Small workshops and restorers clean rust and paint from pipes and machine parts with a hand-held laser. The work is slow, tiring and uneven. They need a six-axis collaborative arm that carries a scanning laser cleaning head, works on a bench beside people and follows the part for hours. The same arm is also sold without the head, for handling work.

The arm must hold its load when power fails, and a person must be able to free a joint by hand. A technician with hand tools must be able to exchange a failed joint on site. No loose wiring may hang along the arm. The laser's own supply may come from overhead.

This is a middle-priced product: cost matters, but not ahead of accuracy. The maker builds robots in series and assembles them by hand. Dedicated tooling must pay for itself at 2,000 arms a year, of which only some get the laser head.

| Target or limit | Value |
|---|---|
| Payload at the tool face, laser head included | 5 kg |
| Reach, shoulder axis to last wrist axis | at least 800 mm |
| Travel of each axis | at least ±150° |
| Speed, first three / last three axes | 150 / 180°/s |
| Repeatability | ±0.1 mm |
| Sag at the tool face if power fails at standstill | at most 25 mm |
| Mass with head and bench mount | at most 32 kg |
| Protection of the arm | IP54 |
| Supply from the control box | 48 V DC and CAN bus; usual draw 200 W |
| Tool face | ISO 9409-1-50-4-M6 |
| Bench | four M8 on a 174 mm square |
| Laser | 200 W pulsed, 1064 nm, 254 mm field lens; fibre, air and 15 V arrive in a 48 mm sleeve |

---

**What the load asks of the joints**

1. **Load case.** The worst case is the arm stretched level with 5 kg centred 100 mm in front of the tool face. I estimate 4.9 kg for a large joint, 1.4 kg for a wrist joint, 1.5 kg for the upper arm, 1.7 kg for the forearm with its elbow and 0.3 kg for the tool end.
   - Shoulder: (1.5×0.20 + 4.9×0.41 + 1.7×0.60 + 2.8×0.78 + 1.7×0.89 + 5×1.00) × 9.81 ≈ 118 N m.
   - First wrist axis: (5×0.22 + 1.7×0.10) × 9.81 ≈ 12.5 N m.

2. **Two joint sizes, three of each.** One size throughout would put 3.5 kg more at each wrist axis. That adds about 84 N m at the shoulder, and 202 N m exceeds the large joint's 137 N m rating. Six sizes would need six sets of tools for 2,000 pieces each. Two sizes give 6,000 of each piece.

3. **Links side by side.** With upper arm and forearm in one plane, the tubes would meet well before a bend of 150°. A fork would need a second bearing at every joint. I offset the forearm 121.5 mm from the upper arm, so it passes the upper arm's end collars, 60 mm in radius, with 24 mm to spare. Lengths of 408, 376 and 102.5 mm give 886.5 mm of reach.

**Inside a joint**

4. **Reducer.** A planetary gear with one arc minute of play would move the tool 0.27 mm at 923 mm. I take 100:1 strain wave gears, size 32 and size 17.

| | Large | Wrist |
|---|---|---|
| Static need | 118 N m | 12.5 N m |
| Joint rated / peak | 137 / 207 N m | 24 / 34 N m |
| Motor torque for the rating, at 70% efficiency | 1.96 of 2.4 N m | 0.34 of 0.42 N m |
| Motor speed needed / wound for | 2,500 / 2,600 rpm | 3,000 / 3,800 rpm |

   The output turns in one crossed roller bearing. At the base, 120 N m of tilt on a pitch circle of about 89 mm makes 2×120/0.089 = 2.7 kN, against 40 kN static.

5. **Alignment.** The front flange carries the rotor's front bearing and centres directly on the circular spline with an H6 register. The gear case between spline and output bearing only spaces, so its errors don't reach the rotor.

6. **Two encoders.** One reads the rotor. The other reads the cable tube, which turns with the output. One step of 18 bits is 0.022 mm at 923 mm.

**Holding when power fails**

7. **Pin brake with a slipping star.** A friction brake strong enough by itself would need a large coil. Here the collar of a sprung pin rises between the six teeth of a star on the rotor, and each coil takes only 2 W. A rigid star would pass the shock to the gear, so it sits between two dry linings under wave washers. Slip torque at a large joint is 2 × 0.35 × 250 N × 13.8 mm × 100 = 240 N m, twice the static load. At a wrist joint, 50 N gives 48 N m. With the cap off, a finger on the pin's stem frees the joint. Someone must hold up the arm first, since a loaded joint then falls.

**Couplings that open from outside**

8. **Keyhole flanges.** Screws from inside would mean dismantling the joint, and an outer bolt flange would widen it. Instead ten hexagon screws stand in each side face, M5 in the large size and M3 in the wrist. The neighbour's flange passes over their heads, twists 11° and is clamped from the side. Ten M5 at 5.5 N m give 10 × 5.5 kN × 0.15 × 49 mm = 404 N m of friction, above the brake's slip torque. One radial M3 screw fixes the angle.

9. **A seal that moves aside.** An acetal ring covers the spanner gap and runs on the flange, and a rubber band presses it there. With the band off, the ring slides back and leaves 5.2 mm for the spanner at a large joint and 4 mm at a wrist joint.

**Four wires through the middle**

10. **Drives in the joints.** Drives in the control box would send eighteen motor leads through the base. Nine of 2 mm and nine of 1.4 mm fill 42 mm², but the tube's bushed bore offers 20 mm². With a drive board in each joint, two power and two bus wires suffice. They twist within the tube, so there are no slip rings.

**Links**

11. **Tubes with bonded ends.** The upper arm is 86 mm across and the forearm 75 mm, both in 6061-T6. The upper tube is weakest where it is bored to 80 mm: 118 N m / 15.7 cm³ = 7.5 MPa, and about three times that at the pin hole. A cross pin sets each end's angle while the bond cures. The elbow is a hollow bend in cast A356 with 4.5 mm walls.

**The laser head**

12. **Feed from above.** The 48 mm sleeve can't pass through the joints, so it hangs from overhead and is wedged onto a cone on the head's lid. The fibre therefore enters downward. A fold mirror turns the beam to two scanning mirrors and the lens.

13. **Keeping the lens clean.** The lens sits in a slot of the shelf that carries the head. An air knife blows across it through a slit of 0.08 × 42 mm. That is 3.4 mm², less than the 4.9 mm² of the feed, so the slit sets the flow.

**Making**

- Joint housings: die-cast A380, then machined. All cores pull straight, from nose, rim and side face.
- Elbow: gravity-cast round a sand core, because no straight core leaves a bend. Base: gravity-cast.
- Caps, sliding rings, wire bushes and arm collars: injection-moulded. Bands: pressed rubber.
- Flanges, gear cases, carriers and shafts: turned, then drilled or milled.
- Brake star and washers: stamped.
- Head and bracket: sawn, milled or turned from 6061-T6 without dedicated moulds, since fewer are sold.
- Bought: motors, gears, bearings, seals, encoders, solenoids, connectors, optics and screws.

**Assembly and service**

1. Bond the stator into the housing. Build rotor and reducer aside, turning the wave generator in last.
2. Draw the reducer into the housing. Add carrier, the rotor encoder's reader, clutch, solenoid, band, sliding ring, output flange, cable tube, output encoder and board.
3. Bond and pin the arm tubes, with the upper arm's collars already on.
4. Bolt the base to its plate and build outward. At each coupling feed the wires, twist, fit the locating screw, tighten and close the seal. Plug in the tool board before the tool end is twisted on, because the coupling covers it.
5. Connect the wires, fit the caps, then mount the head.

To exchange a joint, switch off the power and prop up the arm beyond it, which comes loose with the couplings. Take off the joint's cap and open the neighbour in which the wires of its cable tube end. Disconnect the wires in both, and open the joint's two couplings. At the first joint the tube's wires end at the base socket; the model has no plug behind that socket yet, and needs one before release. At the last joint the tool end comes off first, as its board lies behind the coupling.

**Check against the brief**

| Target | Verdict |
|---|---|
| Payload 5 kg | Met: 118 of 137 N m at the shoulder. Bracket and head use about 1.7 kg of it |
| Reach 800 mm | Met: 886.5 mm |
| Travel ±150° | Met: each joint by itself turns ±175°. Over a bench the shoulder can't use it all, since the elbow joint touches it about 100° from upright. The controller blocks such poses, and those where links would touch |
| Speed | To be tested under load: 2,500 and 3,000 rpm needed, and the large motor's winding gives only 4% more at a full 48 V. If that falls short, it needs a faster winding |
| Repeatability ±0.1 mm | To be tested |
| Sag 25 mm | To be tested. One star tooth is 0.6° at a joint; three joints together give about 17 mm |
| Mass 32 kg | Met: 27.8 kg specified; adding up the pieces gives about 28.4 kg |
| IP54 | To be tested |
| 48 V, CAN, 200 W | Voltage and bus met; draw to be tested. Six brake coils take 12 W |
| Tool face, bench, laser connections | Met: four M6 on a 50 mm circle, four M8 on a 174 mm square; 48 mm sleeve seat, 254 mm lens, 200 W collimator |
| Hours of work | Not shown: the heat of motor and drive in a closed joint is to be worked out, and the wires' life in torsion tested |
| Middle price | Not costed, nor is the payback of moulds and dies at 2,000 arms a year; both need suppliers' prices |
| Work beside people | Missed with the laser head, as its beam and fumes are open. Without the head, the force of a collision is to be tested. The shoulder alone can move the tool face at 2.4 m/s, and joints together move it faster, so the speed allowed near people must be worked out |

Weak spots, all still open:

- There are no mechanical end stops; travel depends on the controller. Each joint needs a stop or a safety-rated limit.
- The couplings need a thin open-ended torque spanner. I have yet to ask the buyer whether technicians can carry one.
- The head's seams have no gaskets, so IP54 covers only the arm. The buyer hasn't said whether the head needs them too.
- The beam is open and the head has no fume extraction. Before release, the laser version needs a closed, laser-proof cabin round arm and bench, with door and extraction interlocked with the laser, which costs money and floor space. Still to be worked out are the cabin's size, walls that withstand the beam, a light-tight way in for the sleeve, the air flow and the interlock circuit. The model still lacks this cabin, its extraction and the interlocks.
- The sleeve's drag takes part of the payload and limits how far the head can roll. Both must be measured, the drag against the 3.3 kg that bracket and head leave.

design.py (build123d, millimetres) builds the pieces and their assembly, and ends with product, the parts list, where each made piece names the folder of its shop programs. Part 1 of 3:

FILE: design.py
"""Six-axis collaborative arm, 5 kg payload, with a laser cleaning head."""

import math
from collections import defaultdict, namedtuple
from functools import cache

from build123d import *


# ---------------------------------------------------------------- axes
SHOULDER_HEIGHT = 122  # foot to J2
SHOULDER_OFFSET = 140.5  # J1 to the upper arm's axis
UPPER_ARM = 408  # J2 to J3
ELBOW_OFFSET = 121.5  # upper arm's axis to the forearm's
FOREARM = 376  # J3 to J4
WRIST_OFFSET = 102.5  # forearm's axis to J5, and J4 to J6
TOOL_OFFSET = 94  # J5 to the tool face
TRAVEL = 175  # each way from the upright home pose
POSE = {"J1": -29, "J2": 2, "J3": -104, "J4": 78, "J5": 120, "J6": 0}
PAYLOAD = 5
RATIO = 100

# ---------------------------------------------------------------- screws
PITCH = {2: 0.4, 2.5: 0.45, 3: 0.5, 4: 0.7, 5: 0.8, 6: 1, 8: 1.25}
CLEARANCE = {2: 2.4, 2.5: 2.9, 3: 3.4, 4: 4.5, 5: 5.5, 6: 6.6, 8: 9}
COUNTERBORE = {3: 6, 4: 8, 5: 9, 6: 11, 8: 15}
SOCKET_HEAD = {2: (3.8, 1.5), 3: (5.5, 2.5), 4: (7, 3), 5: (8.5, 4), 6: (10, 5), 8: (13, 6)}  # ISO 4762: diameter, key
HEX_HEAD = {3: (5.5, 2), 5: (8, 3.5)}  # ISO 4017: across flats, height
PAN_HEAD = {2: (4, 1.6), 3: (5.6, 2.4)}  # ISO 7045: diameter, height
SUNK_HEAD = 2.24  # ISO 10642: head over thread diameter
LEAD = 0.4  # lead-in chamfer
EDGE_BREAK = 0.3  # on the cut edges that a hand meets
SLIP = 0.04  # play of a pilot
BOND = 0.08  # play of a bonded seat
JOURNAL = 0.01  # k5 under a ball bearing

# ---------------------------------------------------------------- what all six joints share
COUPLING_ANGLES = [a for a in range(0, 360, 30) if a % 180]  # the locating screw takes the place at 0
COUPLING_PLAY = 0.1
COUPLING_WASHER = {3: (3.2, 6, 0.5), 5: (5.3, 10, 1)}  # ISO 7092 and ISO 7089: bore, outside, thickness
TWIST = 11  # from a keyhole's eye to its seat
LOCATOR_Z = 2.5  # locating screw, above the coupling's seat
NOTCH_W = 3.1  # open to the rim, where a hole would leave no wall
LOCATOR_FLAT, LOCATOR_FLAT_END = 0.3, 0.5  # the flat under its head: how deep, and how far it runs behind the seat
RIM_SLANT = 15
BEAD, BEAD_W = 1, 4  # swelling along the rims of housing and cap
LIP_INSET, LIP_H, LIP_PLAY = 1, 2, 0.3  # the cap's lip, inside the housing's rim
SCALLOP_R, SCALLOP_FLARE = 3.5, 25  # round the cap's screws
GASKET_T, GASKET_GAP = 2, 1.35  # foam between the rims, free and squeezed
CAP_WASHER_T = 0.5
BAND_STRETCH = 1  # the band's radius is moulded so much smaller than its seat's
BAND_BEAD, BAND_SQUEEZE = 0.8, 0.5  # the bead on its side presses the sliding ring onto the flange
RUN = 0.2  # gap in the sliding ring, and under the lip of a flange
DRAFT, POCKET_DRAFT = 1.5, 1.3
STOCK = 0.6  # left on the machined faces of a die casting
GEAR_SCREWS, FLANGE_SCREWS = 12, 8
CARTRIDGE_ANGLES = (15, 195)  # two screws keep the reducer together and its holes in line until it is in the housing
REGISTER_H, CASE_PLAY = 3, 0.3  # the front flange's lip on the circular spline; the gear case only spaces
WEB_T = 4
SHIM_T = 0.15  # friction shim under the flexspline's boss
CARRIER_ANGLES = (120, 240, 330)  # uneven, so that the carrier fits one way
POST_ANGLES = (60, 180, 300)
STANDOFF_ANGLES, STANDOFF_H = (30, 150, 270), 20
STUD = 6
SOLENOID_ANGLE, READER_ANGLE, MOTOR_LEAD_ANGLE = 330, 240, 90
ROTOR_ANGLE = 150  # as it stands, its set screws look over the low side of the rim
WIRE_NOTCH_W = 14
BOARD_T, BOARD_HOLE, POST_NOTCH = 1.6, 11, 8
SEAL_W, WAVE_H, SHOULDER_T = 4, 1.2, 1
MAGNET_OVERHANG, AIR_GAP = 2, 0.6
SHAFT_BORE, SHAFT_TAIL, SHAFT_STEP, SHAFT_FLAT = 9, 14, 16.2, 0.4
SET_SCREW_ANGLES = (0, 90)
TUBE_D, TUBE_BORE, TUBE_PLAY = 8, 6.5, 0.05  # ground, for it is the journal of steady bush and tube seal
TUBE_FLANGE_D, TUBE_FLANGE_T, TUBE_FLANGE_PCD, TUBE_HUB_D, TUBE_HUB_H = 24, 2, 17, 11, 6
TUBE_SEAL_D, TUBE_SEAL_W = 12, 3  # in the rotor shaft's nose
TUBE_CORD, GLAND_D, GLAND_W = 2, 11.2, 2.6  # O-ring between cable tube and output flange
BUSH_D, BUSH_T, BUSH_BORE, BUSH_L = 7.8, 1.2, 5.1, 3  # wire bush in each end of the cable tube, and round the motor's leads; it passes the steady bush
STEADY_D, STEADY_L = 10, 6  # plain bearing round the cable tube

# Brake and encoders; heights from the top of the carrier
# The star slips between two linings, of friction 0.35 at a radius of 13.8:
#   large, 250 N: 240 N m at the joint, which must hold 120, and whose gear bears 333 again and again;
#   wrist, 50 N: 48 N m at the joint, which must hold 12, and whose gear bears 54 again and again, and 110 at a blow.
ENCODER_D, ENCODER_T, ENCODER_GAP = 22, 2, 0.4
HUB_Z, HUB_NECK, HUB_FLANGE_Z, HUB_D, HUB_T, HUB_SPIGOT, HUB_FLATS = 0.5, 17, 3, 31, 4, 24, 22
HUB_SET_M, HUB_SET_L = 2.5, 8
CLUTCH_PLAY, LINING_T, THRUST_T = 0.25, 0.5, 0.8
STAR_D, STAR_ROOT, STAR_T, STAR_TEETH, STAR_TOOTH_W = 41, 32, 1.5, 6, 4
SPRING_BORE, SPRING_STRIP, SPRING_WAVES, SPRING_FREE, SPRING_H, SPRING_BITE = 24.5, 0.35, 3, 3.5, 2, 0.15  # drawn into both its seats by its bite
SPRING_FORCE = 50  # each; the heights are the stack's
PRELOAD_T, PRELOAD_BORE, PRELOAD_PCD = 1.5, 11, 19
STAR_Z = HUB_FLANGE_Z + HUB_T + LINING_T
THRUST_Z = STAR_Z + STAR_T + LINING_T
HUB_TOP = THRUST_Z + THRUST_T + SPRING_H  # the preload ring is screwed home on it, so that the spring alone sets the torque
OUTPUT_RING_Z, RING_HUB_D, RING_HUB_H, RING_SET_L = 14.5, 14, 3, 3  # the steel clutch lies between the two encoders' rings
PIN_R, PIN_D, PIN_TOP, PIN_COLLAR_D, PIN_STROKE = 22.5, 3, 29, 8, 2.5
PIN_Z = STAR_Z - 0.5 - PIN_STROKE  # under the pin's collar, which is as thick as the stroke is long
SOLENOID_X, SOLENOID_W, SOLENOID_H, SOLENOID_FOOT = (17.5, 29.5), 12, 16, (21.6, 2)  # clear of the terminals' pins under the board
SOLENOID_SCREWS = [(26, -8.5), (26, 8.5)]
READER_W, READER_T = 16, 2.5
SPACER_R, SPACER_L, SPACER_H = 25.5, 6, OUTPUT_RING_Z - READER_T  # the upper reader clears the turning preload ring by as much as its own ring does
READER_SCREWS = [(SPACER_R, -5.5), (SPACER_R, 5.5)]

# Connectors on the boards, with their plugs in: along the pins, across, high
BUS_PLUG, ENCODER_PLUG, BRAKE_PLUG, TOOL_PLUG, POWER_PLUG = (5.8, 4.2, 7.3), (12, 6.2, 3), (4, 6.2, 3), (10, 6.2, 3), (7.9, 15, 8.5)
EDGE_PLUG_INSET, BRAKE_PLUG_ANGLE = 5, 322  # brake and encoders plug in from the board's edge, on its top
POWER_WIRE, BUS_WIRE, BRAKE_WIRE, ENCODER_LEAD = 2, 0.9, 0.8, 0.9  # the power wire is 1.5 mm2 in ETFE


class Joint:
    """The sizes of a joint module: (large, wrist). Its origin is where the axis z meets the side branch x; the output looks to -z."""

    def __init__(j, name):
        def pick(large, wrist):
            return large if name == "Large" else wrist

        j.name = name
        # Housing and cap
        j.body_r = pick(60, 39)
        j.nose_r = pick(58.5, 37.5)  # nose and side branch
        j.nose_z = pick(-59, -43.5)
        j.gap = pick(13, 11)  # black, between two housings
        j.side_x = pick(SHOULDER_OFFSET, WRIST_OFFSET) + j.nose_z - j.gap
        j.blend = pick(5, 3)
        j.saddle = pick((-66, -56, 26), (-42.8, -40, 17))  # the step round the nose: under the branch, opposite, its rise between
        j.rim_z = pick(49, 31.5)  # the slanted rim, on the axis
        j.wall = pick(3.2, 2.6)
        j.cap_z = pick(80, 63)
        j.cap_wall = pick(2.5, 2)
        j.cap_edge = pick(5, 3.5)
        j.rings = pick((18, 37, 55), (11.5, 23.5, 34.5))  # outer radii of the side face's pockets
        j.rib = pick(3, 2)
        j.screw_rib, j.spoke = pick((8, 7.4), (6.8, 6))  # the ribs that are tapped
        j.pocket_depth = pick(45, 30)
        # Keyhole coupling
        j.recess = 4
        j.pilot_r = pick(56, 35.5)
        j.flange_t = 5.5
        j.coupling_m, j.coupling_l, j.coupling_r = pick((5, 14, 49), (3, 12, 31))
        j.eye_d = pick(10.5, 7)
        j.spanner_gap = pick(5.5, 4)  # washer and head, a turn loose
        j.ring_w = pick(6.3, 5.5)
        j.band_w = j.recess + j.gap - j.flange_t - j.ring_w
        j.band_r = j.nose_r - 0.5  # the band, and the flange's lip
        j.seat_x = j.side_x - j.recess
        j.face_z = j.nose_z - j.gap - j.recess
        # Output bearing
        j.bore_r = pick(55, 34)
        j.race_r = pick(43, 22.5)
        j.cross_w = pick(17, 11)
        j.cross_z = j.face_z + j.flange_t + j.spanner_gap
        j.spigot_r, j.spigot_h = pick(26, 13), 1.5
        j.flange_m, j.flange_l, j.flange_r = pick((6, 16, 34), (3, 12, 18))
        # Strain wave reducer
        j.frame = pick(32, 17)
        j.spline_r, j.spline_w = pick((55, 14), (30, 6.5))
        j.register_r = pick(45, 30)
        j.teeth_r = pick(40.6, 21.6)
        j.cup_l, j.cup_wall = pick((23.8, 1), (21.4, 0.5))
        j.boss_r, j.boss_bore_r, j.boss_t = pick((26, 13, 6.8), (13.6, 5.5, 3.6))
        j.cup_m, j.cup_screw_l, j.cup_screw_r, j.cup_screws = pick((5, 20, 20, 8), (3, 12, 9.5, 6))
        j.cup_washer_t = pick(2, 1.5)
        j.gear_m, j.gear_l, j.gear_r = pick((5, 60, 50), (3, 45, 27))
        j.gear_sink = pick(6.5, 3)
        j.cartridge_m, j.cartridge_l = pick((4, 50), (3, 35))
        j.wave_hub_r, j.wave_hub_h, j.wave_r, j.set_m, j.set_l = pick((15.7, 6.2, 10, 4, 5), (10, 4.6, 7, 3, 3))
        j.clip_groove_r, j.clip_t, j.clip_slot, j.clip_b, j.clip_lug = pick((9.5, 1.2, 1.3, 2.6, 4), (6.7, 1, 1.1, 2.1, 3.5))  # DIN 471
        j.cup_z = j.cross_z + j.cross_w
        j.washer_z = j.cup_z + SHIM_T + j.boss_t
        j.spline_z = j.cup_z + j.cup_l
        j.wave_z = j.spline_z - j.wave_hub_h
        j.front_z = j.spline_z + j.spline_w
        j.web_z = j.front_z + pick(4, 3)
        # Motor and its bearings
        j.journal_r, j.ball_r, j.ball_w, j.ball_name = pick((12.5, 18.5, 7, "6805"), (8.5, 13, 5, "6803"))
        j.seal_r = pick(17.5, 12.5)
        j.stator_r, j.stack, j.winding, j.winding_rim = pick((42.5, 23, 5.5, 2.2), (25, 14, 4, 1.6))
        j.air_r, j.rotor_r = pick((31.5, 25.5), (17.5, 13))
        j.ball_z = j.front_z + SEAL_W + SHOULDER_T
        j.rotor_z = j.ball_z + j.ball_w + 1.5
        j.stack_z = j.rotor_z + MAGNET_OVERHANG
        j.sleeve_z = j.stack_z + j.stack + MAGNET_OVERHANG
        j.sleeve_r = j.stator_r + pick(4, 3)
        j.rear_z = j.sleeve_z + 1
        # Carrier and board
        j.carrier_z = j.rear_z + j.ball_w + WAVE_H + SHOULDER_T
        j.carrier_r = pick(54, 34)
        j.post_r, j.post_h = j.carrier_r - 4, pick(30, 28)
        j.standoff_r = j.carrier_r - 5
        j.lead_r = pick(37, 25)
        j.board_z = j.carrier_z + STANDOFF_H
        j.tube_z = j.face_z + BUSH_T
        j.tube_l = j.board_z + BOARD_T + 0.5 - j.tube_z
        j.springs = pick(5, 1)  # the brake's wave washers
        j.motor_wire = pick(2, 1.4)
        j.terminal, j.motor_terminal = pick(((10, 9, 13.5), (15, 13.5, 9)), ((7, 7.6, 9), (10.5, 9, 7.6)))
        j.terminal_pitch, j.terminal_entry, j.terminal_amps = pick((5, 5, 32), (3.5, 3.5, 17.5))
        j.wire_x = j.carrier_r - 1.5
        j.terminals = pick([(38, -5), (-27, 0)], [(21, -5), (-20, 0)])  # for the wires from the side face, and from the tube
        j.bus_plugs = pick([(40, 6), (0, -13)], [(22, 4.5), (0, -10.5)])
        # Ratings at the joint
        j.rated, j.peak, j.speed = pick((137, 207, 150), (24, 34, 180))


LARGE, WRIST, ARM_COUPLING = Joint("Large"), Joint("Wrist"), Joint("Large")
ARM_COUPLING.name, ARM_COUPLING.flange_t, ARM_COUPLING.coupling_l = "Upper arm", 11.5, 20  # thicker, as the seat of the arm collar

# ---------------------------------------------------------------- base
PLATE_W, PLATE_T, PLATE_HOLES = 200, 20, 174
PLATE_CORNER, PLATE_EDGE = 1, 0.5
FOOT_R, FOOT_T, FOOT_EDGE, FOOT_SCREW_R, FOOT_SINK = 85, 15, 3, 73, 7
FOOT_ANGLES, DOWEL_ANGLES, DOWEL_D, DOWEL_L = (45, 135, 225, 315), (90, 270), 6, 12
BASE_H = SHOULDER_HEIGHT + LARGE.face_z  # foot to the coupling's seat
BASE_BORE_R, BASE_ROOM_R, BASE_DECK = 41, 51, 16
BLOCK_X, BLOCK_L, BLOCK_W, BLOCK_H = 56, 26, 34, 29  # connector block, on a flat of the base
BLOCK_Z = FOOT_T + 0.5 + BLOCK_H / 2
BLOCK_SCREWS, BLOCK_WAY, BLOCK_PLAY, BLOCK_CORNER = (25, 20), 16, 0.4, 3
BLOCK_SEAL, BLOCK_GROOVE = (19, 1.5), (9.3, 11.4, 1.1)  # O-ring: bore, cord; its groove: radii, depth
INLET_M, INLET_L, INLET_OUT, PLUG_D, PLUG_L = 20, 8, 10, 23, 48

# ---------------------------------------------------------------- upper arm, elbow, forearm
UPPER_R, UPPER_WALL = 43, 4
FORE_R, FORE_WALL = WRIST.nose_r, 3
UPPER_NECK, FORE_NECK = 16.5, WRIST.flange_t + WRIST.spanner_gap + 2  # from the coupling's seat to the tube
UPPER_SPIGOT, FORE_SPIGOT = 30, 22
UPPER_SEAT_R, FORE_SEAT_R = 40, 35  # bored into the ends of the tubes
ARM_PIN, ARM_PIN_Z = (4, 6), 10  # a cross pin clocks each end while its bond cures, and backs it up
FORE_TWIST = 90  # between the locating screws of the forearm
UPPER_TUBE = UPPER_ARM - 2 * (LARGE.seat_x + UPPER_NECK)
COLLAR_SKIRT, COLLAR_H, COLLAR_WALL = 19.5, 33.5, 2.5
COLLAR_STRETCH, COLLAR_NECK_GRIP, COLLAR_LEAD = 0.5, 0.2, (1, 2.5)  # its lead-in: wide, long
ELBOW_Z = ELBOW_OFFSET + LARGE.face_z  # its seat for J3, from the forearm's axis
ELBOW_X = 57  # its seat for the forearm, from J3
ELBOW_HEEL = 0.8  # under 1, the outside of the bend is fuller than an ellipse
ELBOW_WALL = 4.5
ELBOW_PORTS = ((LARGE, 42, 14), (WRIST, 26, 11))  # bore radius and thickness of the rims that take the screws
FORE_TUBE = FOREARM - ELBOW_X - WRIST.seat_x - 2 * FORE_NECK

# ---------------------------------------------------------------- tool end; the face is ISO 9409-1-50-4-M6
TOOL_L = TOOL_OFFSET + WRIST.face_z  # from the coupling's seat to the tool face
TOOL_RING_T, TOOL_RING_BORE_R = 7, 23
TOOL_RING_ANGLES = [a - 15 for a in COUPLING_ANGLES]
TOOL_ROOM_R, TOOL_LEDGE_R, TOOL_FLOOR = 27, 19, 12.5
ISO_RIM_R, ISO_RIM_H, ISO_RECESS_R, ISO_RECESS_H, ISO_SCREW_R = 31.5, 6, 15.75, 4, 25
TOOL_BOARD_R, TOOL_BOARD_SCREW_R, TOOL_BOARD_ANGLES = 26, 22, (0, 120, 240)
TOOL_LEDGE_H, TOOL_SPACER_H = 2, 3  # the spacers keep the power socket's pins off the ledge
TOOL_SOCKET_M, TOOL_SOCKET_Z, TOOL_SOCKET_ANGLE = 8, -14, 165

# ---------------------------------------------------------------- bracket and head: from the tool face, x right, y toward the arm, z up
BRACKET_W, BRACKET_T, BRACKET_TOP = 76, 12, 115
BRACKET_SPIGOT_R, BRACKET_SPIGOT_H = ISO_RECESS_R - 0.01, 3.5  # in the recess of ISO 9409-1
SHELF_X, SHELF_Y, SHELF_Z = (-48, 38), (-98, -BRACKET_T), (35, 75)
SHELF_SLOT, FRONT_T = 50, 8
THUMB_W, THUMB_L, THUMB_H, THUMB_CORNER = 30, 40, 25, 10.5  # room for a thumb behind the lens; two fingers go into the slot's front corners
SHELF_SCREWS = [(x, z) for x in (-26, 26) for z in (47, 65)]
FRONT_SCREWS = [(x, z) for x in (-42, 32) for z in (51, 67)]
HEAD_AT, HEAD_W, HEAD_CORNER, HEAD_WALL, HEAD_FLOOR, HEAD_TOP, LID_T = (1, -54), 64, 3, 4, 8, 140, 8
HEAD_SCREWS = [(-27.5, -76), (-27.5, -30), (29.5, -76), (29.5, -30)]
LID_SCREWS = 55
LID_DOWEL = (2, 6)
NECK_AT, NECK_R, NECK_BORE_R, NECK_H, NECK_SEAT, NECK_SCREW_R = (-3, -55), 29, 21, 22, 14, 26.5
SLEEVE_D = 48
CUFF_T, CUFF_GAP, CUFF_TAPER, CUFF_Z = 1.5, 1.2, 0.8, (1, 19)  # the collar's screws wedge the sleeve's cuff onto a cone, and a pull tightens it
BEAM_Z = 114  # the level of the three mirrors
FIBRE_AT, GALVO_AT, LENS_AT = (-14, -47), (-14, -63), (1, -63)
OPTIC_D = 14  # collimator and galvanometers
OPTIC_SCREW_Z, OPTIC_SCREW_L = 136.5, 10
OPTIC_FLAT, OPTIC_FLAT_W = 0.6, 3.4  # each set screw stands in a sunk flat, which clocks its piece and keeps it in
PRISM, PRISM_SEAT, PRISM_SEAT_H, PRISM_SEAT_R = 12, (25, 20), 3, 5.5  # the fold mirror lies on the floor and against the back of its seat
GALVO_CAP_D, GALVO_CAP_L, GALVO_SCREWS = 28, 14, 20
LENS_M, LENS_D, LENS_L = 30, 47, 34
DRIVER_SIZE, DRIVER_AT, DRIVER_SCREWS = (44, 32, 20), (-62, 119), 30
KNIFE_X, KNIFE_Y, KNIFE_T = (-48, -32), (-93, -33), 6
KNIFE_SLOT, KNIFE_W, KNIFE_CORNER = 0.08, 42, 3  # 3.4 mm2 of slit on 4.9 of feed
PLENUM_W, PLENUM_H = 8, 3.5
AIR_AT = (-40, LENS_AT[1])  # over the middle of the plenum
KNIFE_SCREWS = [(-40, -87), (-40, -39)]
HOSE_D, HOSE_INSERT = 4, 15
FITTING_D, FITTING_H, FITTING_REACH, FITTING_BORE, FITTING_FLATS = 10.5, 12, 18.5, 2.5, 8


# ================================================================ helpers
UP = (Align.CENTER, Align.CENTER, Align.MIN)
DOWN = (Align.CENTER, Align.CENTER, Align.MAX)
FLIP = Rot(180, 0, 0)

# A row of like holes that enter a plane against its normal. thread: (diameter, pitch, depth); sink: (diameter, depth), or (diameter, None) for a cone; edge: the mouth's chamfer
Holes = namedtuple("Holes", "name plane points d depth through thread sink reamed edge", defaults=(False, None, None, False, 0))


def polar(r, angles):
    return [(r * math.cos(math.radians(a)), r * math.sin(math.radians(a))) for a in angles]


def circle(r, count, start=0):
    return polar(r, [start + k * 360 / count for k in range(count)])


def corners(w, h, at=(0, 0)):
    return [(at[0] + x * w / 2, at[1] + y * h / 2) for x, y in ((1, 1), (-1, 1), (-1, -1), (1, -1))]


def above(z):
    return Plane.XY.offset(z)


def below(z):
    return Plane((0, 0, z), (1, 0, 0), (0, 0, -1))


def mirrored(points):
    """Points of the piece's x and y, as a plane that looks down sees them."""
    return [(x, -y) for x, y in points]


def lean(height, angle=DRAFT):
    return height * math.tan(math.radians(angle))


def tapped(name, plane, points, m, depth, through=False, pitch=None):
    pitch = pitch or PITCH[m]
    return Holes(name, plane, points, round(m - pitch, 2), depth if through else depth + 2 * pitch, through, (m, pitch, depth))


def cleared(name, plane, points, m, depth, sink=0, cone=False, edge=0):
    return Holes(name, plane, points, CLEARANCE[m], depth, True, None, (SUNK_HEAD * m, None) if cone else (COUNTERBORE[m], sink) if sink else None, edge=edge)


def drill(rows):
    """Cuts rows of holes into the part that is being built."""
    cutters = []
    for row in rows:
        r = (row.thread[0] if row.thread else row.d) / 2
        mouth = [(r, 0)] if not row.sink else [(row.sink[0] / 2, 0), (row.sink[0] / 2, -row.sink[1]), (r, -row.sink[1])] if row.sink[1] else [(row.sink[0] / 2, 0), (r, r - row.sink[0] / 2)]
        if row.edge:
            mouth[:1] = [(mouth[0][0] + row.edge, 0), (mouth[0][0], -row.edge)]
        floor = [(r, -row.thread[2]), (row.d / 2, -row.thread[2]), (row.d / 2, -row.depth)] if row.thread and not row.through else [(r, -row.depth)]
        with BuildPart() as hole:
            revolve(section([(0, 0), *mouth, *floor, (0, -row.depth)]))
        cutters += [row.plane.location * Pos(*p) * hole.part for p in row.points]
    add(cutters, mode=Mode.SUBTRACT)


def broken(points):
    """An outline of (r, z), with a chamfer in the place of each corner that has a third size."""
    out = []
    for before, p, after in zip(points[-1:] + points[:-1], points, points[1:] + points[:1]):
        for q in (before, after) if len(p) == 3 else (p,):
            share = p[2] / math.dist(p[:2], q[:2]) if len(p) == 3 else 0
            out.append((p[0] + (q[0] - p[0]) * share, p[1] + (q[1] - p[1]) * share))
    return out


def section(points, plane=Plane.XZ):
    """Half the section of a round piece, to be revolved about z."""
    with BuildSketch(plane) as sketch:
        with BuildLine():
            Polyline(*broken(points), close=True)
        make_face()
    return sketch.sketch


def slanted(j, steps):
    """A round body between planes that slant like the housing's rim: steps of (radius, height above the rim)."""
    plane = Plane.XY.rotated((0, -RIM_SLANT, 0))
    with BuildPart() as body:
        for r, height in steps:
            with BuildSketch(Plane((0, 0, j.rim_z + height), -plane.x_dir, plane.z_dir)):
                Ellipse(r / math.cos(math.radians(RIM_SLANT)), r)
        loft(ruled=True)
    return body.part


def rim_plane(j, height=0):
    return Plane(Pos(0, 0, j.rim_z + height) * Rot(0, -RIM_SLANT, 0))


def side_plane(j):
    """The seat of the side face: z looks out, x to the locating screw."""
    return Plane((j.seat_x, 0, 0), (0, 0, 1), (1, 0, 0))


def ring(outer_r, inner_r, z, height):
    with BuildPart() as part:
        revolve(section([(inner_r, z), (outer_r, z), (outer_r, z + height), (inner_r, z + height)]))
    return part.part


def set_screw_seats(r, z):
    """Where the tips of two set screws bear, with z outward."""
    return [Plane(Rot(0, 0, a) * Plane.YZ.offset(r).location * Pos(0, z)) for a in SET_SCREW_ANGLES]


def set_screw_holes(seats, m, depth):
    return [tapped("set screw", seat.offset(depth), [(0, 0)], m, depth, True) for seat in seats]


# ================================================================ the keyhole coupling
def coupling_grip(j):
    return j.flange_t + COUPLING_WASHER[j.coupling_m][2]


def coupling_holes(j, plane):
    return tapped("coupling screws", plane, polar(j.coupling_r, COUPLING_ANGLES), j.coupling_m, j.coupling_l - coupling_grip(j) + 1.5)


def locator_hole(j, z):
    return tapped("locating screw", Plane.YZ.offset(j.pilot_r), [(0, z + LOCATOR_Z)], 3, 5.5)


def cut_recess(j, plane):
    """The pilot recess that takes a keyhole flange."""
    profile = [(0, 0), (j.pilot_r, 0), (j.pilot_r, j.recess, LEAD), (j.nose_r + 1, j.recess), (j.nose_r + 1, j.recess + 5), (0, j.recess + 5)]
    revolve(section(profile, Plane(plane.origin, plane.x_dir, -plane.y_dir)), Axis(plane.origin, plane.z_dir), mode=Mode.SUBTRACT)


def cut_notch(j, plane):
    """The notch in the recess's rim, in which the locating screw clocks the flange, and the flat under its head."""
    with Locations(plane.location * Pos(j.pilot_r + 1, 0, LOCATOR_Z - NOTCH_W / 2)):
        Box(6, NOTCH_W, j.recess, align=UP, mode=Mode.SUBTRACT)
    with Locations(plane.location * Pos(j.nose_r - LOCATOR_FLAT, 0, -LOCATOR_FLAT_END)):
        Box(10, j.nose_r, 2 * j.recess, align=(Align.MIN, Align.CENTER, Align.MIN), mode=Mode.SUBTRACT)


def cut_keyholes(j, z):
    with BuildSketch(above(z)) as keyholes:
        for angle in COUPLING_ANGLES:
            SlotArc(Edge.make_circle(j.coupling_r, start_angle=angle - TWIST, end_angle=angle), CLEARANCE[j.coupling_m])
            with Locations(*polar(j.coupling_r, [angle - TWIST])):
                Circle(j.eye_d / 2)
    extrude(keyholes.sketch, j.flange_t, mode=Mode.SUBTRACT)


def flange_rim(j, z):
    """The edge of a keyhole flange: its pilot, and the lip on which sliding ring, band or collar bears."""
    pilot, lip = j.pilot_r - COUPLING_PLAY / 2, z + j.recess + RUN
    return [(pilot, z, LEAD), (pilot, lip), (j.band_r, lip, 0.3), (j.band_r, z + j.flange_t)]


# ================================================================ housing and cap
def nose_relief(j):
    """What the nose is slimmer than the body; it ends in a saddle-shaped bevel."""
    near, far, rise = j.saddle

    def saddle(r, lift, flat=False):
        turns = [math.radians(a) for a in range(-165, 195, 15)]
        heights = [j.nose_z - 10 if flat else near + (far - near) * (1 - math.cos(t)) / 2 + rise * math.sin(t) ** 2 + lift for t in turns]
        return Wire([Edge.make_spline([Vector(r * math.cos(t), r * math.sin(t), z) for t, z in zip(turns, heights)], periodic=True, parameters=list(range(len(turns) + 1)))])

    inner, outer = j.nose_r - 0.3, j.body_r + 0.3
    wires = [saddle(inner, 0, True), saddle(inner, -2), saddle(outer, 2), saddle(outer, 0, True)]
    with BuildPart() as relief:
        add(Solid(Shell([Face.make_surface_from_curves(a, b) for a, b in zip(wires, wires[1:] + wires[:1])])).fix())
        Cylinder(j.nose_r, 4 * j.body_r, rotation=(0, 0, 180), mode=Mode.SUBTRACT)
    return relief.part


@cache
def housing_skin(j):
    """The outside of the casting: a T with a blended crotch, a slimmer nose and a slanted, beaded rim."""
    with BuildPart() as skin:
        Cylinder(j.body_r, 3 * j.body_r, rotation=(0, 0, 180))
        Cylinder(j.nose_r, j.side_x + STOCK, rotation=(0, 90, 0), align=UP)
        fillet(skin.edges().filter_by(GeomType.BSPLINE), j.blend)
        add(nose_relief(j), mode=Mode.SUBTRACT)
        add(slanted(j, [(j.body_r - 0.3, -BEAD_W - 2.5), (j.body_r + BEAD, 1 - BEAD_W), (j.body_r + BEAD, 5)]))
        split(bisect_by=rim_plane(j), keep=Keep.BOTTOM)
        split(bisect_by=above(j.nose_z - STOCK), keep=Keep.TOP)
    return skin.part


@cache
def gear_room(j):
    """Cored from the nose, for the reducer and the front windings"""
    mouth, floor, top = j.nose_z - STOCK, j.web_z - STOCK, j.stack_z + STOCK
    wide, narrow = j.bore_r - 0.3, j.stator_r - j.winding_rim + 0.5
    with BuildPart() as room:
        revolve(section([(0, mouth), (wide, mouth), (wide - lean(floor - mouth, POCKET_DRAFT), floor, 1), (narrow + lean(top - floor), floor), (narrow, top), (0, top)]))
    return room.part


@cache
def motor_room(j):
    """Cored from the rim: the stator's sleeve, and the wire way round it with ribs for the screws"""
    top, floor, seat, sleeve = j.cap_z, j.web_z + WEB_T, j.stack_z + STOCK, j.sleeve_z + STOCK
    shell, bore = j.body_r - j.wall, j.stator_r - 0.3
    with BuildPart() as room:
        revolve(section([(0, seat), (bore - lean(sleeve - seat), seat), (bore, sleeve), (j.sleeve_r, sleeve), (j.sleeve_r + lean(sleeve - floor), floor, 1),
                         (shell - lean(j.rim_z - floor), floor, 1), (shell + lean(top - j.rim_z), top), (0, top)]))
        add(slanted(j, [(j.body_r - LIP_INSET, -LIP_H - 0.5), (j.body_r - LIP_INSET + 0.2, 1)]))
        for angles, height in (([a for a in range(0, 360, 30) if a not in CARRIER_ANGLES], j.web_z + 2 * j.gear_m + 5), (CARRIER_ANGLES, sleeve)):
            root, crest = j.screw_rib / 2, j.screw_rib / 2 - lean(height - floor)
            with BuildSketch(*[Plane.YZ.rotated((0, 0, a)).offset(j.stator_r) for a in angles]):
                Polygon((-root, floor - 1), (root, floor - 1), (crest, height), (-crest, height), align=None)
            extrude(amount=j.body_r - j.stator_r, mode=Mode.SUBTRACT)
    return room.part


def side_pocket(j, inner, outer, half_angle, rib):
    """One drafted pocket of the side face, between two rings and two spokes; it lies about the locating screw's direction."""
    reach = 2 * outer
    with BuildPart() as pocket:
        with BuildSketch(side_plane(j).offset(STOCK)) as mouth:
            Circle(outer)
            Circle(inner, mode=Mode.SUBTRACT)
            apex = rib / 2 / math.sin(math.radians(half_angle))
            Polygon((apex, 0), *[(apex + x, y) for x, y in polar(reach, (-half_angle, half_angle))], align=None, mode=Mode.INTERSECT)
            fillet(mouth.vertices(), 0.6 * j.rib)
        extrude(amount=-j.pocket_depth, taper=POCKET_DRAFT)
    return pocket.part


@cache
def side_room(j):
    """Cored from the side face: the recess, two rings of pockets round a middle one, and the window for the wires."""
    middle, inner, outer = j.rings
    plane, rim = side_plane(j).offset(STOCK), j.pilot_r - STOCK
    near, far = side_pocket(j, middle + j.rib, inner, 15, j.rib), side_pocket(j, inner + j.rib, outer, 15, j.spoke)
    with BuildPart() as room:
        add([near.rotate(Axis.X, a) for a in range(45, 330, 30)] + [far.rotate(Axis.X, a) for a in range(15, 360, 30)])
        with BuildSketch(plane):
            Circle(middle)
        extrude(amount=-j.pocket_depth, taper=DRAFT)
        with BuildSketch(plane):
            with Locations((middle, 0)):
                Rectangle(middle, middle - 2)
        extrude(amount=-j.pocket_depth, taper=DRAFT)
        Cylinder(j.body_r - 0.5, 3 * j.body_r, rotation=(0, 0, 180), mode=Mode.SUBTRACT)
        with BuildPart() as window:
            add(side_pocket(j, middle + j.rib, inner, 30, j.rib))
            Cylinder(j.body_r - j.wall - 2, 3 * j.body_r, rotation=(0, 0, 180), mode=Mode.SUBTRACT)
        with Locations(plane):
            Cone(rim, rim + lean(j.recess, 3), j.recess, align=UP)
    return room.part


def housing_holes(j):
    grip = j.cross_z + j.gear_sink + j.gear_l - j.web_z
    return [tapped("gear screws", below(j.web_z), circle(j.gear_r, GEAR_SCREWS), j.gear_m, math.ceil(grip + 1.5 * PITCH[j.gear_m])),
            tapped("carrier screws", above(j.sleeve_z), polar(j.post_r, CARRIER_ANGLES), 3, 7.5),
            coupling_holes(j, side_plane(j))]


def housing(j):
    with BuildPart() as part:
        add(housing_skin(j))
        add([gear_room(j), motor_room(j)], mode=Mode.SUBTRACT)
        end = j.nose_z - 2
        revolve(section([(0, end), (j.seat_x, end), (j.seat_x, j.nose_z), (j.bore_r, j.nose_z, LEAD), (j.bore_r, j.web_z), (0, j.web_z)]), mode=Mode.SUBTRACT)
        seat, top = j.stator_r + SLIP / 2, j.sleeve_z + 2
        revolve(section([(0, j.stack_z), (seat, j.stack_z), (seat, j.sleeve_z, LEAD), (j.carrier_r + 0.5, j.sleeve_z), (j.carrier_r + 0.5, top), (0, top)]), mode=Mode.SUBTRACT)
        cut_recess(j, side_plane(j))
        cut_notch(j, side_plane(j))
        drill(housing_holes(j))
        add(side_room(j), mode=Mode.SUBTRACT)
    return part.part


def cap_body(j, inset):
    """The cap's drum and crown, less three scallops for the screws; inset by the wall, it is the room inside."""
    low, top = j.rim_z - j.body_r / 2, j.cap_z - inset
    r = j.body_r - 2.5 + j.cap_wall - inset
    crown, edge = r - lean(top - j.rim_z, 1), j.cap_edge - inset / 2
    seat = j.carrier_z + j.post_h + j.cap_wall - inset
    with BuildPart() as body:
        revolve(section([(0, low), (r + lean(j.rim_z - low, 1), low), (crown, top - 0.7 * edge), (crown - edge, top), (0, top)]))
        fillet(body.edges().filter_by(GeomType.CIRCLE).filter_by_position(Axis.Z, j.rim_z, top), 3 - inset)
        with BuildSketch(above(seat)):
            with PolarLocations(j.post_r, len(POST_ANGLES), POST_ANGLES[0]):
                Circle(SCALLOP_R + inset)
                (x, y), (u, v) = polar(SCALLOP_R + inset, [90 + SCALLOP_FLARE])[0], polar(20, [SCALLOP_FLARE])[0]
                Polygon((x, y), (x, -y), (x + u, -y - v), (x + u, y + v), align=None)
        extrude(amount=12, taper=-3, mode=Mode.SUBTRACT)
    return body.part


@cache
def cap_skin(j):
    with BuildPart() as skin:
        add(cap_body(j, 0))
        add(slanted(j, [(j.body_r + BEAD + 0.1, -1), (j.body_r + BEAD - 0.1, BEAD_W - 1), (j.body_r + BEAD - 0.7, BEAD_W + 0.5), (j.body_r - 1.5, BEAD_W + 2.5)]))
        split(bisect_by=rim_plane(j, GASKET_GAP), keep=Keep.TOP)
    return skin.part


def cap_lip(j):
    return slanted(j, [(j.body_r - LIP_INSET - LIP_PLAY, -LIP_H), (j.body_r - LIP_INSET - LIP_PLAY / 2, GASKET_GAP + 0.6)])


def cap(j):
    with BuildPart() as part:
        add(cap_skin(j))
        add(cap_lip(j))
        add(cap_body(j, j.cap_wall), mode=Mode.SUBTRACT)
        drill([cleared("cap screws", above(j.carrier_z + j.post_h + j.cap_wall), polar(j.post_r, POST_ANGLES), 3, j.cap_wall)])
    return part.part


def cap_gasket(j):
    with BuildPart() as part:
        with BuildSketch():
            for r, mode in ((j.body_r + BEAD, Mode.ADD), (j.body_r - LIP_INSET, Mode.SUBTRACT)):
                Ellipse(r / math.cos(math.radians(RIM_SLANT)), r, mode=mode)
        extrude(amount=GASKET_T)
    return part.part


def sliding_ring_profile(j):
    """The joint's seal: it covers the spanner gap, and runs on the flange's lip. With the band off it slides back to the nose."""
    bore, outer, low = j.bore_r + RUN, j.nose_r - 0.1, j.face_z + j.flange_t
    return [(bore + 0.3, low), (outer, low), (outer - 0.1, low + j.ring_w), (bore, low + j.ring_w)]


def sliding_ring(j):
    with BuildPart() as part:
        revolve(section(sliding_ring_profile(j)))
    return part.part


def band_profile(j):
    """As moulded. It is stretched onto the output bearing, and squeezed between the nose and the sliding ring, which lies at z = 0."""
    inner, crest, side = j.bore_r - BAND_STRETCH, j.band_r - 1.5, BAND_BEAD - BAND_SQUEEZE
    bead = [(crest - BAND_BEAD, side), (crest - BAND_BEAD / 3, -BAND_SQUEEZE), (crest + BAND_BEAD / 3, -BAND_SQUEEZE), (crest + BAND_BEAD, side)]
    return [(inner, side), *bead, (j.band_r, side), (j.band_r, j.band_w), (inner, j.band_w)]


def band(j):
    with BuildPart() as part:
        revolve(section(band_profile(j)))
    return part.part


# ================================================================ the turned pieces of a joint
def output_flange_profile(j):
    sunk, top = j.tube_z + TUBE_FLANGE_T, j.cross_z + j.spigot_h
    hub, spigot, gland = j.race_r - 1, j.spigot_r - SLIP / 2, j.tube_z + TUBE_HUB_H + GLAND_W
    return [(TUBE_FLANGE_D / 2, j.face_z, LEAD), *flange_rim(j, j.face_z), (hub, j.face_z + j.flange_t), (hub, j.cross_z, LEAD), (spigot, j.cross_z), (spigot, top, LEAD),
            (TUBE_D / 2 + RUN, top), (TUBE_D / 2 + RUN, gland), (GLAND_D / 2, gland), (GLAND_D / 2, sunk, LEAD), (TUBE_FLANGE_D / 2, sunk)]


def output_flange_holes(j):
    return [cleared("flange screws", below(j.face_z), flange_screw_points(j), j.flange_m, j.cross_z - j.face_z, j.flange_m + 0.5),
            tapped("tube screws", below(j.tube_z + TUBE_FLANGE_T), circle(TUBE_FLANGE_PCD / 2, 4, 45), 2, 5), locator_hole(j, j.face_z)]


def flange_screw_points(j):
    return polar(j.flange_r, [a + b for a in range(0, 360, 720 // FLANGE_SCREWS) for b in (-15, 15)])  # in pairs


def output_flange(j):
    with BuildPart() as part:
        revolve(section(output_flange_profile(j)))
        cut_keyholes(j, j.face_z)
        drill(output_flange_holes(j))
    return part.part


def stack_holes(j, plane, depth, cone=False):
    """Through each ring of the reducer."""
    return [cleared("gear screws", plane, circle(j.gear_r, GEAR_SCREWS), j.gear_m, depth),
            cleared("cartridge screws", plane, polar(j.gear_r, CARTRIDGE_ANGLES), j.cartridge_m, depth, cone=cone)]


def gear_case_profile(j):
    """Spaces the output bearing from the circular spline, and bears on its outer ring only; the faces of the whole stack get flange sealant"""
    inner, outer = max(j.teeth_r + 2, j.race_r + 1), j.bore_r - CASE_PLAY / 2
    return [(inner, j.cup_z, LEAD), (outer, j.cup_z, LEAD), (outer, j.spline_z, LEAD), (inner, j.spline_z, LEAD)]


def gear_case_holes(j):
    return stack_holes(j, above(j.spline_z), j.cup_l)


def gear_case(j):
    with BuildPart() as part:
        revolve(section(gear_case_profile(j)))
        drill(gear_case_holes(j))
    return part.part


def front_flange_profile(j):
    """Carries the shaft seal and the rotor's front bearing, and centres them on the circular spline itself"""
    rim, hub, top, lip, low = j.bore_r - JOURNAL, j.ball_r + 3, j.ball_z + j.ball_w, j.seal_r - 1, j.front_z - REGISTER_H
    return [(j.seal_r, j.front_z, LEAD), (j.register_r, j.front_z), (j.register_r, low, LEAD), (rim, low, LEAD), (rim, j.web_z, LEAD), (hub, j.web_z), (hub, top, LEAD),
            (j.ball_r - JOURNAL / 2, top, LEAD), (j.ball_r - JOURNAL / 2, j.ball_z), (lip, j.ball_z), (lip, j.front_z + SEAL_W), (j.seal_r, j.front_z + SEAL_W)]


def front_flange_holes(j):
    return stack_holes(j, above(j.web_z), j.web_z - j.front_z + REGISTER_H * (j.register_r < j.gear_r), cone=True)


def front_flange(j):
    with BuildPart() as part:
        revolve(section(front_flange_profile(j)))
        drill(front_flange_holes(j))
    return part.part


def carrier_profile(j):
    """The rear bearing flange, on which brake, encoders, board and cap stand."""
    spigot, room, roof = j.stator_r - SLIP / 4, j.stator_r - j.winding_rim + 0.4, j.stack_z + j.stack + j.winding + 1
    boss, lip, seat, end = j.ball_r + 3, j.ball_r - 2, j.carrier_z - SHOULDER_T, j.sleeve_z - 1.7
    return [(j.ball_r, j.rear_z, LEAD), (boss, j.rear_z), (boss, roof), (room, roof), (room, end), (spigot, end, LEAD), (spigot, j.sleeve_z),
            (j.carrier_r, j.sleeve_z, LEAD), (j.carrier_r, j.carrier_z, LEAD), (lip, j.carrier_z), (lip, seat), (j.ball_r, seat)]


def turned_by(angle, points):
    return [tuple(Vector(*p).rotate(Axis.Z, angle))[:2] for p in points]


def carrier_holes(j):
    top, thick = above(j.carrier_z), j.carrier_z - j.sleeve_z
    return [cleared("carrier screws", top, polar(j.post_r, CARRIER_ANGLES), 3, thick, thick - 4),
            tapped("posts and standoffs", top, polar(j.post_r, POST_ANGLES) + polar(j.standoff_r, STANDOFF_ANGLES), 3, thick, True),
            tapped("solenoid and readers", top, turned_by(SOLENOID_ANGLE, SOLENOID_SCREWS) + turned_by(READER_ANGLE, READER_SCREWS), 2, thick, True),
            Holes("motor leads", top, polar(j.lead_r, [MOTOR_LEAD_ANGLE]), TUBE_BORE, thick + 2, True)]


def carrier(j):
    with BuildPart() as part:
        revolve(section(carrier_profile(j)))
        drill(carrier_holes(j))
        with BuildSketch(above(j.carrier_z)):
            with Locations((j.post_r + WIRE_NOTCH_W / 2, 0)):
                RectangleRounded(WIRE_NOTCH_W, WIRE_NOTCH_W + 2, 3)
        extrude(amount=j.stack_z - j.carrier_z, mode=Mode.SUBTRACT)
    return part.part


def rotor_shaft_profile(j):
    """From the front: circlip groove, wave generator, seal and bearing, collar, rotor, bearing, brake hub; in its bore, steady bush and tube seal"""
    wave, journal, seat, tail = j.wave_r - JOURNAL, j.journal_r + JOURNAL / 2, j.rotor_r - BOND / 2, SHAFT_TAIL / 2 - JOURNAL
    start, end, shoulder = *shaft_ends(j), j.journal_r + 1.2
    return [(TUBE_SEAL_D / 2, start, 0.2), (wave, start, 0.2), (wave, j.wave_z - j.clip_slot), (j.clip_groove_r, j.wave_z - j.clip_slot), (j.clip_groove_r, j.wave_z), (wave, j.wave_z),
            (wave, j.front_z - 0.5), (journal, j.front_z - 0.5, LEAD), (journal, j.ball_z + j.ball_w), (shoulder, j.ball_z + j.ball_w), (shoulder, j.rotor_z - 1),
            (j.rotor_r + 1, j.rotor_z - 1), (j.rotor_r + 1, j.rotor_z), (seat, j.rotor_z), (seat, j.sleeve_z, LEAD), (shoulder, j.sleeve_z), (shoulder, j.rear_z),
            (journal, j.rear_z), (journal, j.carrier_z - HUB_Z, 0.2), (SHAFT_STEP / 2, j.carrier_z - HUB_Z), (SHAFT_STEP / 2, j.carrier_z + HUB_Z), (tail, j.carrier_z + HUB_Z), (tail, end, LEAD),
            (STEADY_D / 2, end, LEAD), (STEADY_D / 2, end - STEADY_L), (SHAFT_BORE / 2, end - STEADY_L), (SHAFT_BORE / 2, start + TUBE_SEAL_W), (TUBE_SEAL_D / 2, start + TUBE_SEAL_W)]


def shaft_ends(j):
    return j.wave_z - j.clip_slot - TUBE_SEAL_W - 1, j.carrier_z + HUB_TOP - 0.3


def wave_flats(j):
    return set_screw_seats(j.wave_r - SHAFT_FLAT, j.wave_z + j.wave_hub_h / 2)


def hub_flats(carrier_z=0):
    return set_screw_seats(SHAFT_TAIL / 2 - SHAFT_FLAT, carrier_z + HUB_FLANGE_Z + HUB_T / 2)


def rotor_shaft(j):
    with BuildPart() as part:
        revolve(section(rotor_shaft_profile(j)))
        with Locations(*wave_flats(j), *hub_flats(j.carrier_z)):
            Box(2 * j.wave_r, j.set_m, 1, align=UP, mode=Mode.SUBTRACT)
    return part.part


def cup_ring(j, thickness):
    with BuildPart() as part:
        with BuildSketch():
            Circle(j.boss_r)
            Circle(j.boss_bore_r, mode=Mode.SUBTRACT)
            with PolarLocations(j.cup_screw_r, j.cup_screws):
                Circle(CLEARANCE[j.cup_m] / 2, mode=Mode.SUBTRACT)
        extrude(amount=thickness)
    return part.part


def cup_washer(j):
    """Spreads the screws' load on the flexspline's boss"""
    return cup_ring(j, j.cup_washer_t)


def cable_tube(j):
    with BuildPart() as part:
        with BuildSketch():
            Circle((TUBE_D - TUBE_PLAY) / 2)
            Circle(TUBE_BORE / 2, mode=Mode.SUBTRACT)
        extrude(amount=j.tube_l)
    return part.part


TUBE_FLANGE_PROFILE = [(TUBE_D / 2, 0), ((TUBE_FLANGE_D - SLIP) / 2, 0), ((TUBE_FLANGE_D - SLIP) / 2, TUBE_FLANGE_T, LEAD), (TUBE_HUB_D / 2, TUBE_FLANGE_T),
                       (TUBE_HUB_D / 2, TUBE_HUB_H, LEAD), (TUBE_D / 2, TUBE_HUB_H, LEAD)]
TUBE_FLANGE_HOLES = [cleared("tube screws", below(0), circle(TUBE_FLANGE_PCD / 2, 4, 45), 2, TUBE_FLANGE_T, cone=True)]


def make_tube_flange():
    with BuildPart() as part:
        revolve(section(TUBE_FLANGE_PROFILE))
        drill(TUBE_FLANGE_HOLES)
    return part.part


WIRE_BUSH_PROFILE = [(BUSH_BORE / 2 + 0.1, -BUSH_T, 0.6), (BUSH_D / 2 - 0.3, -BUSH_T), (BUSH_D / 2, 0), (TUBE_BORE / 2 - BOND, 0), (TUBE_BORE / 2 - BOND, BUSH_L, 0.3), (BUSH_BORE / 2, BUSH_L)]


def make_wire_bush():
    with BuildPart() as part:
        revolve(section(WIRE_BUSH_PROFILE))
    return part.part


# ================================================================ brake and encoder mounts
HUB_FLAT_Z = THRUST_Z - LINING_T  # the flats run down to the star, so that the thrust washer follows the linings as they wear
BRAKE_HUB_PROFILE = [(SHAFT_TAIL / 2, HUB_Z, LEAD), ((HUB_NECK - SLIP) / 2, HUB_Z, 0.2), ((HUB_NECK - SLIP) / 2, HUB_Z + ENCODER_T), (ENCODER_D / 2 - 1, HUB_Z + ENCODER_T),
                     (ENCODER_D / 2 - 1, HUB_FLANGE_Z), (HUB_D / 2, HUB_FLANGE_Z), (HUB_D / 2, HUB_FLANGE_Z + HUB_T), (HUB_SPIGOT / 2, HUB_FLANGE_Z + HUB_T),
                     (HUB_SPIGOT / 2, HUB_TOP, 0.3), (SHAFT_TAIL / 2, HUB_TOP)]
PRELOAD_SCREWS = circle(PRELOAD_PCD / 2, 3, 30)
BRAKE_HUB_HOLES = [tapped("preload screws", above(HUB_TOP), PRELOAD_SCREWS, 2, 5.2), *set_screw_holes(hub_flats(), HUB_SET_M, (HUB_D - SHAFT_TAIL) / 2 + SHAFT_FLAT)]
PRELOAD_HOLES = [cleared("preload screws", above(PRELOAD_T), PRELOAD_SCREWS, 2, PRELOAD_T, cone=True)]
STAR_BORE = HUB_SPIGOT + CLUTCH_PLAY


def make_brake_hub():
    with BuildPart() as part:
        revolve(section(BRAKE_HUB_PROFILE))
        with BuildSketch(above(HUB_TOP)):
            Circle(HUB_D / 2)
            Rectangle(HUB_FLATS, 2 * HUB_D, mode=Mode.SUBTRACT)
        extrude(amount=HUB_FLAT_Z - HUB_TOP, mode=Mode.SUBTRACT)
        drill(BRAKE_HUB_HOLES)
    return part.part


def make_brake_star():
    with BuildPart() as part:
        with BuildSketch() as star:
            Circle(STAR_ROOT / 2)
            with PolarLocations(STAR_ROOT / 2, STAR_TEETH, 180 / STAR_TEETH):
                Rectangle(STAR_D - STAR_ROOT, STAR_TOOTH_W)
            fillet([v for v in star.vertices() if abs(v.Y) > 0.1], 0.8)
            Circle(STAR_BORE / 2, mode=Mode.SUBTRACT)
        extrude(amount=STAR_T)
    return part.part


def make_thrust_washer():
    """Between spring and lining; the hub's flats turn it."""
    with BuildPart() as part:
        with BuildSketch():
            Circle(HUB_D / 2)
        extrude(amount=THRUST_T)
        with BuildSketch():
            Circle(STAR_BORE / 2)
            Rectangle(HUB_FLATS + CLUTCH_PLAY, HUB_D, mode=Mode.INTERSECT)
        extrude(amount=THRUST_T, mode=Mode.SUBTRACT)
    return part.part


def make_preload_ring():
    with BuildPart() as part:
        with BuildSketch():
            Circle(HUB_D / 2)
            Circle(PRELOAD_BORE / 2, mode=Mode.SUBTRACT)
        extrude(amount=PRELOAD_T)
        drill(PRELOAD_HOLES)
    return part.part


READER_SPACER_HOLES = [cleared("reader screws", above(SPACER_H), READER_SCREWS, 2, SPACER_H)]


def make_reader_spacer():
    with BuildPart() as part:
        with Locations((SPACER_R, 0)):
            Box(SPACER_L, READER_W, SPACER_H, align=UP)
        drill(READER_SPACER_HOLES)
    return part.part

def drive_board(j):
    with BuildPart() as part:
        with BuildSketch():
            Circle(j.carrier_r)
            Circle(BOARD_HOLE / 2, mode=Mode.SUBTRACT)
            with PolarLocations(j.post_r + 5, len(POST_ANGLES), POST_ANGLES[0]):
                SlotCenterToCenter(10, POST_NOTCH, mode=Mode.SUBTRACT)
            with Locations((j.post_r - 1 + WIRE_NOTCH_W / 2, 0)):
                RectangleRounded(WIRE_NOTCH_W, WIRE_NOTCH_W + 4, 2, mode=Mode.SUBTRACT)
            with Locations(*polar(j.standoff_r, STANDOFF_ANGLES)):
                Circle(1.6, mode=Mode.SUBTRACT)
            with Locations(*polar(PIN_R, [SOLENOID_ANGLE])):
                Circle(PIN_D / 2 + 0.6, mode=Mode.SUBTRACT)
        extrude(amount=BOARD_T)
    return part.part


def board_sockets(j):
    """Where each connector sits on the drive board: x, y, its turn, and whether it hangs underneath."""
    edge = j.carrier_r - EDGE_PLUG_INSET
    return {f"{j.name} power terminal": [(*p, 90, False) for p in j.terminals],
            "Bus plug": [(*p, turn, False) for p, turn in zip(j.bus_plugs, (90, 0))],
            f"{j.name} motor terminal": [(*polar(j.lead_r, [MOTOR_LEAD_ANGLE])[0], 180, True)],
            "Encoder plug": [(*polar(edge, [READER_ANGLE])[0], READER_ANGLE + 90, False)],
            "Brake plug": [(*polar(edge, [BRAKE_PLUG_ANGLE])[0], BRAKE_PLUG_ANGLE + 90, False)]}


# ================================================================ base
PLATE_ROWS = [cleared("bench screws", above(PLATE_T), corners(PLATE_HOLES, PLATE_HOLES), 8, PLATE_T, 9, edge=EDGE_BREAK),
              tapped("foot screws", above(PLATE_T), polar(FOOT_SCREW_R, FOOT_ANGLES), 8, PLATE_T, True),
              Holes("dowels", above(PLATE_T), polar(FOOT_SCREW_R, DOWEL_ANGLES), DOWEL_D, DOWEL_L / 2, reamed=True)]


def make_bench_plate():
    with BuildPart() as part:
        Box(PLATE_W, PLATE_W, PLATE_T, align=UP)
        fillet(part.edges().filter_by(Axis.Z), PLATE_CORNER)
        chamfer(part.faces().filter_by(Axis.Z).edges(), PLATE_EDGE)
        drill(PLATE_ROWS)
    return part.part


BASE_PROFILE = [(BASE_ROOM_R, 0, LEAD), (FOOT_R, 0, 1), (FOOT_R, FOOT_T, FOOT_EDGE), (LARGE.nose_r, FOOT_T), (LARGE.nose_r, BASE_H + LARGE.recess, EDGE_BREAK),
                (LARGE.pilot_r, BASE_H + LARGE.recess, LEAD), (LARGE.pilot_r, BASE_H), (BASE_BORE_R, BASE_H, LEAD), (BASE_BORE_R, BASE_H - BASE_DECK), (BASE_ROOM_R, BASE_H - BASE_DECK - 10)]
BLOCK_FLAT = Plane((BLOCK_X, 0, BLOCK_Z), (0, 1, 0), (1, 0, 0))
BASE_ROWS = [cleared("foot screws", above(FOOT_T), polar(FOOT_SCREW_R, FOOT_ANGLES), 8, FOOT_T, FOOT_SINK, edge=EDGE_BREAK),
             Holes("dowels", above(FOOT_T), polar(FOOT_SCREW_R, DOWEL_ANGLES), DOWEL_D + 0.1, FOOT_T, True, edge=EDGE_BREAK),
             coupling_holes(LARGE, above(BASE_H)),
             Holes("wire way", BLOCK_FLAT, [(0, 0)], BLOCK_WAY, 17, True),
             tapped("block screws", BLOCK_FLAT, corners(*BLOCK_SCREWS), 3, 8)]


def make_base():
    with BuildPart() as part:
        revolve(section(BASE_PROFILE))
        with Locations(BLOCK_FLAT):
            Box(2 * BLOCK_W, BLOCK_H, 5, align=UP, mode=Mode.SUBTRACT)
        cut_notch(LARGE, above(BASE_H).rotated((0, 0, 180)))
        drill(BASE_ROWS)
    return part.part


BLOCK_ROWS = [cleared("block screws", above(BLOCK_L), corners(*BLOCK_SCREWS), 3, BLOCK_L, BLOCK_L - 19),
              Holes("wire way", above(BLOCK_L), [(0, 0)], BLOCK_WAY, BLOCK_L, True),
              tapped("inlet", above(BLOCK_L), [(0, 0)], INLET_M, INLET_L + 2, pitch=1)]


def make_connector_block():
    with BuildPart() as part:
        Box(BLOCK_W, BLOCK_H - BLOCK_PLAY, BLOCK_L, align=UP)
        fillet(part.edges().filter_by(Axis.Z), BLOCK_CORNER)
        add(ring(BLOCK_GROOVE[1], BLOCK_GROOVE[0], 0, BLOCK_GROOVE[2]), mode=Mode.SUBTRACT)
        drill(BLOCK_ROWS)
    return part.part


# ================================================================ upper arm, elbow and forearm
def tube_end_profile(j, seat_r, neck, spigot):
    """A keyhole flange, the spanner gap, a shoulder for the tube and the spigot that is bonded and pinned into it."""
    waist, seat, gap = j.race_r + (3 if j is WRIST else 0), seat_r - BOND, j.flange_t + j.spanner_gap
    shoulder = [(waist, gap), (j.band_r, gap, EDGE_BREAK), (j.band_r, neck, EDGE_BREAK)] if j is WRIST else [(waist, neck)]
    mouth, (*rim, lip) = min(waist - 5, seat - 4), flange_rim(j, 0)
    return [(mouth, 0, 1), *rim, (*lip, EDGE_BREAK) if j is WRIST else lip, (waist, j.flange_t), *shoulder, (seat, neck), (seat, neck + spigot, 1), (seat - 3, neck + spigot), (seat - 3, neck + 7), (mouth, neck + 2)]


def arm_pin_hole(r, z, depth, angle=0):
    return Holes("cross pin", Plane.YZ.rotated((0, 0, angle)).offset(r), [(0, z)], ARM_PIN[0], depth, True, reamed=True)


UPPER_END_PROFILE = tube_end_profile(ARM_COUPLING, UPPER_SEAT_R, UPPER_NECK, UPPER_SPIGOT)
FORE_END_PROFILE = tube_end_profile(WRIST, FORE_SEAT_R, FORE_NECK, FORE_SPIGOT)
UPPER_END_ROWS = [locator_hole(LARGE, 0), arm_pin_hole(UPPER_SEAT_R, UPPER_NECK + ARM_PIN_Z, 4)]
FORE_END_ROWS = [locator_hole(WRIST, 0), arm_pin_hole(FORE_SEAT_R, FORE_NECK + ARM_PIN_Z, 4)]
UPPER_TUBE_ROWS = [arm_pin_hole(UPPER_R, z, UPPER_WALL) for z in (ARM_PIN_Z, UPPER_TUBE - ARM_PIN_Z)]
FORE_TUBE_ROWS = [arm_pin_hole(FORE_R, ARM_PIN_Z, FORE_WALL), arm_pin_hole(FORE_R, FORE_TUBE - ARM_PIN_Z, FORE_WALL, FORE_TWIST)]


def tube_end(j, profile, rows):
    with BuildPart() as part:
        revolve(section(profile))
        cut_keyholes(j, 0)
        drill(rows)
    return part.part


def make_upper_arm_end():
    return tube_end(ARM_COUPLING, UPPER_END_PROFILE, UPPER_END_ROWS)


def make_forearm_end():
    return tube_end(WRIST, FORE_END_PROFILE, FORE_END_ROWS)


def arm_tube(r, wall, length, seat_r, spigot, rows):
    depth = spigot + 2
    with BuildPart() as part:
        revolve(section([(seat_r, 0, LEAD), (r, 0, EDGE_BREAK), (r, length, EDGE_BREAK), (seat_r, length, LEAD),
                         (seat_r, length - depth), (r - wall, length - depth), (r - wall, depth), (seat_r, depth)]))
        drill(rows)
    return part.part


def make_upper_arm_tube():
    return arm_tube(UPPER_R, UPPER_WALL, UPPER_TUBE, UPPER_SEAT_R, UPPER_SPIGOT, UPPER_TUBE_ROWS)


def make_forearm_tube():
    return arm_tube(FORE_R, FORE_WALL, FORE_TUBE, FORE_SEAT_R, FORE_SPIGOT, FORE_TUBE_ROWS)


COLLAR_Z, COLLAR_GRIP, COLLAR_NECK = LARGE.flange_t, LARGE.band_r - COLLAR_STRETCH, UPPER_R - COLLAR_NECK_GRIP
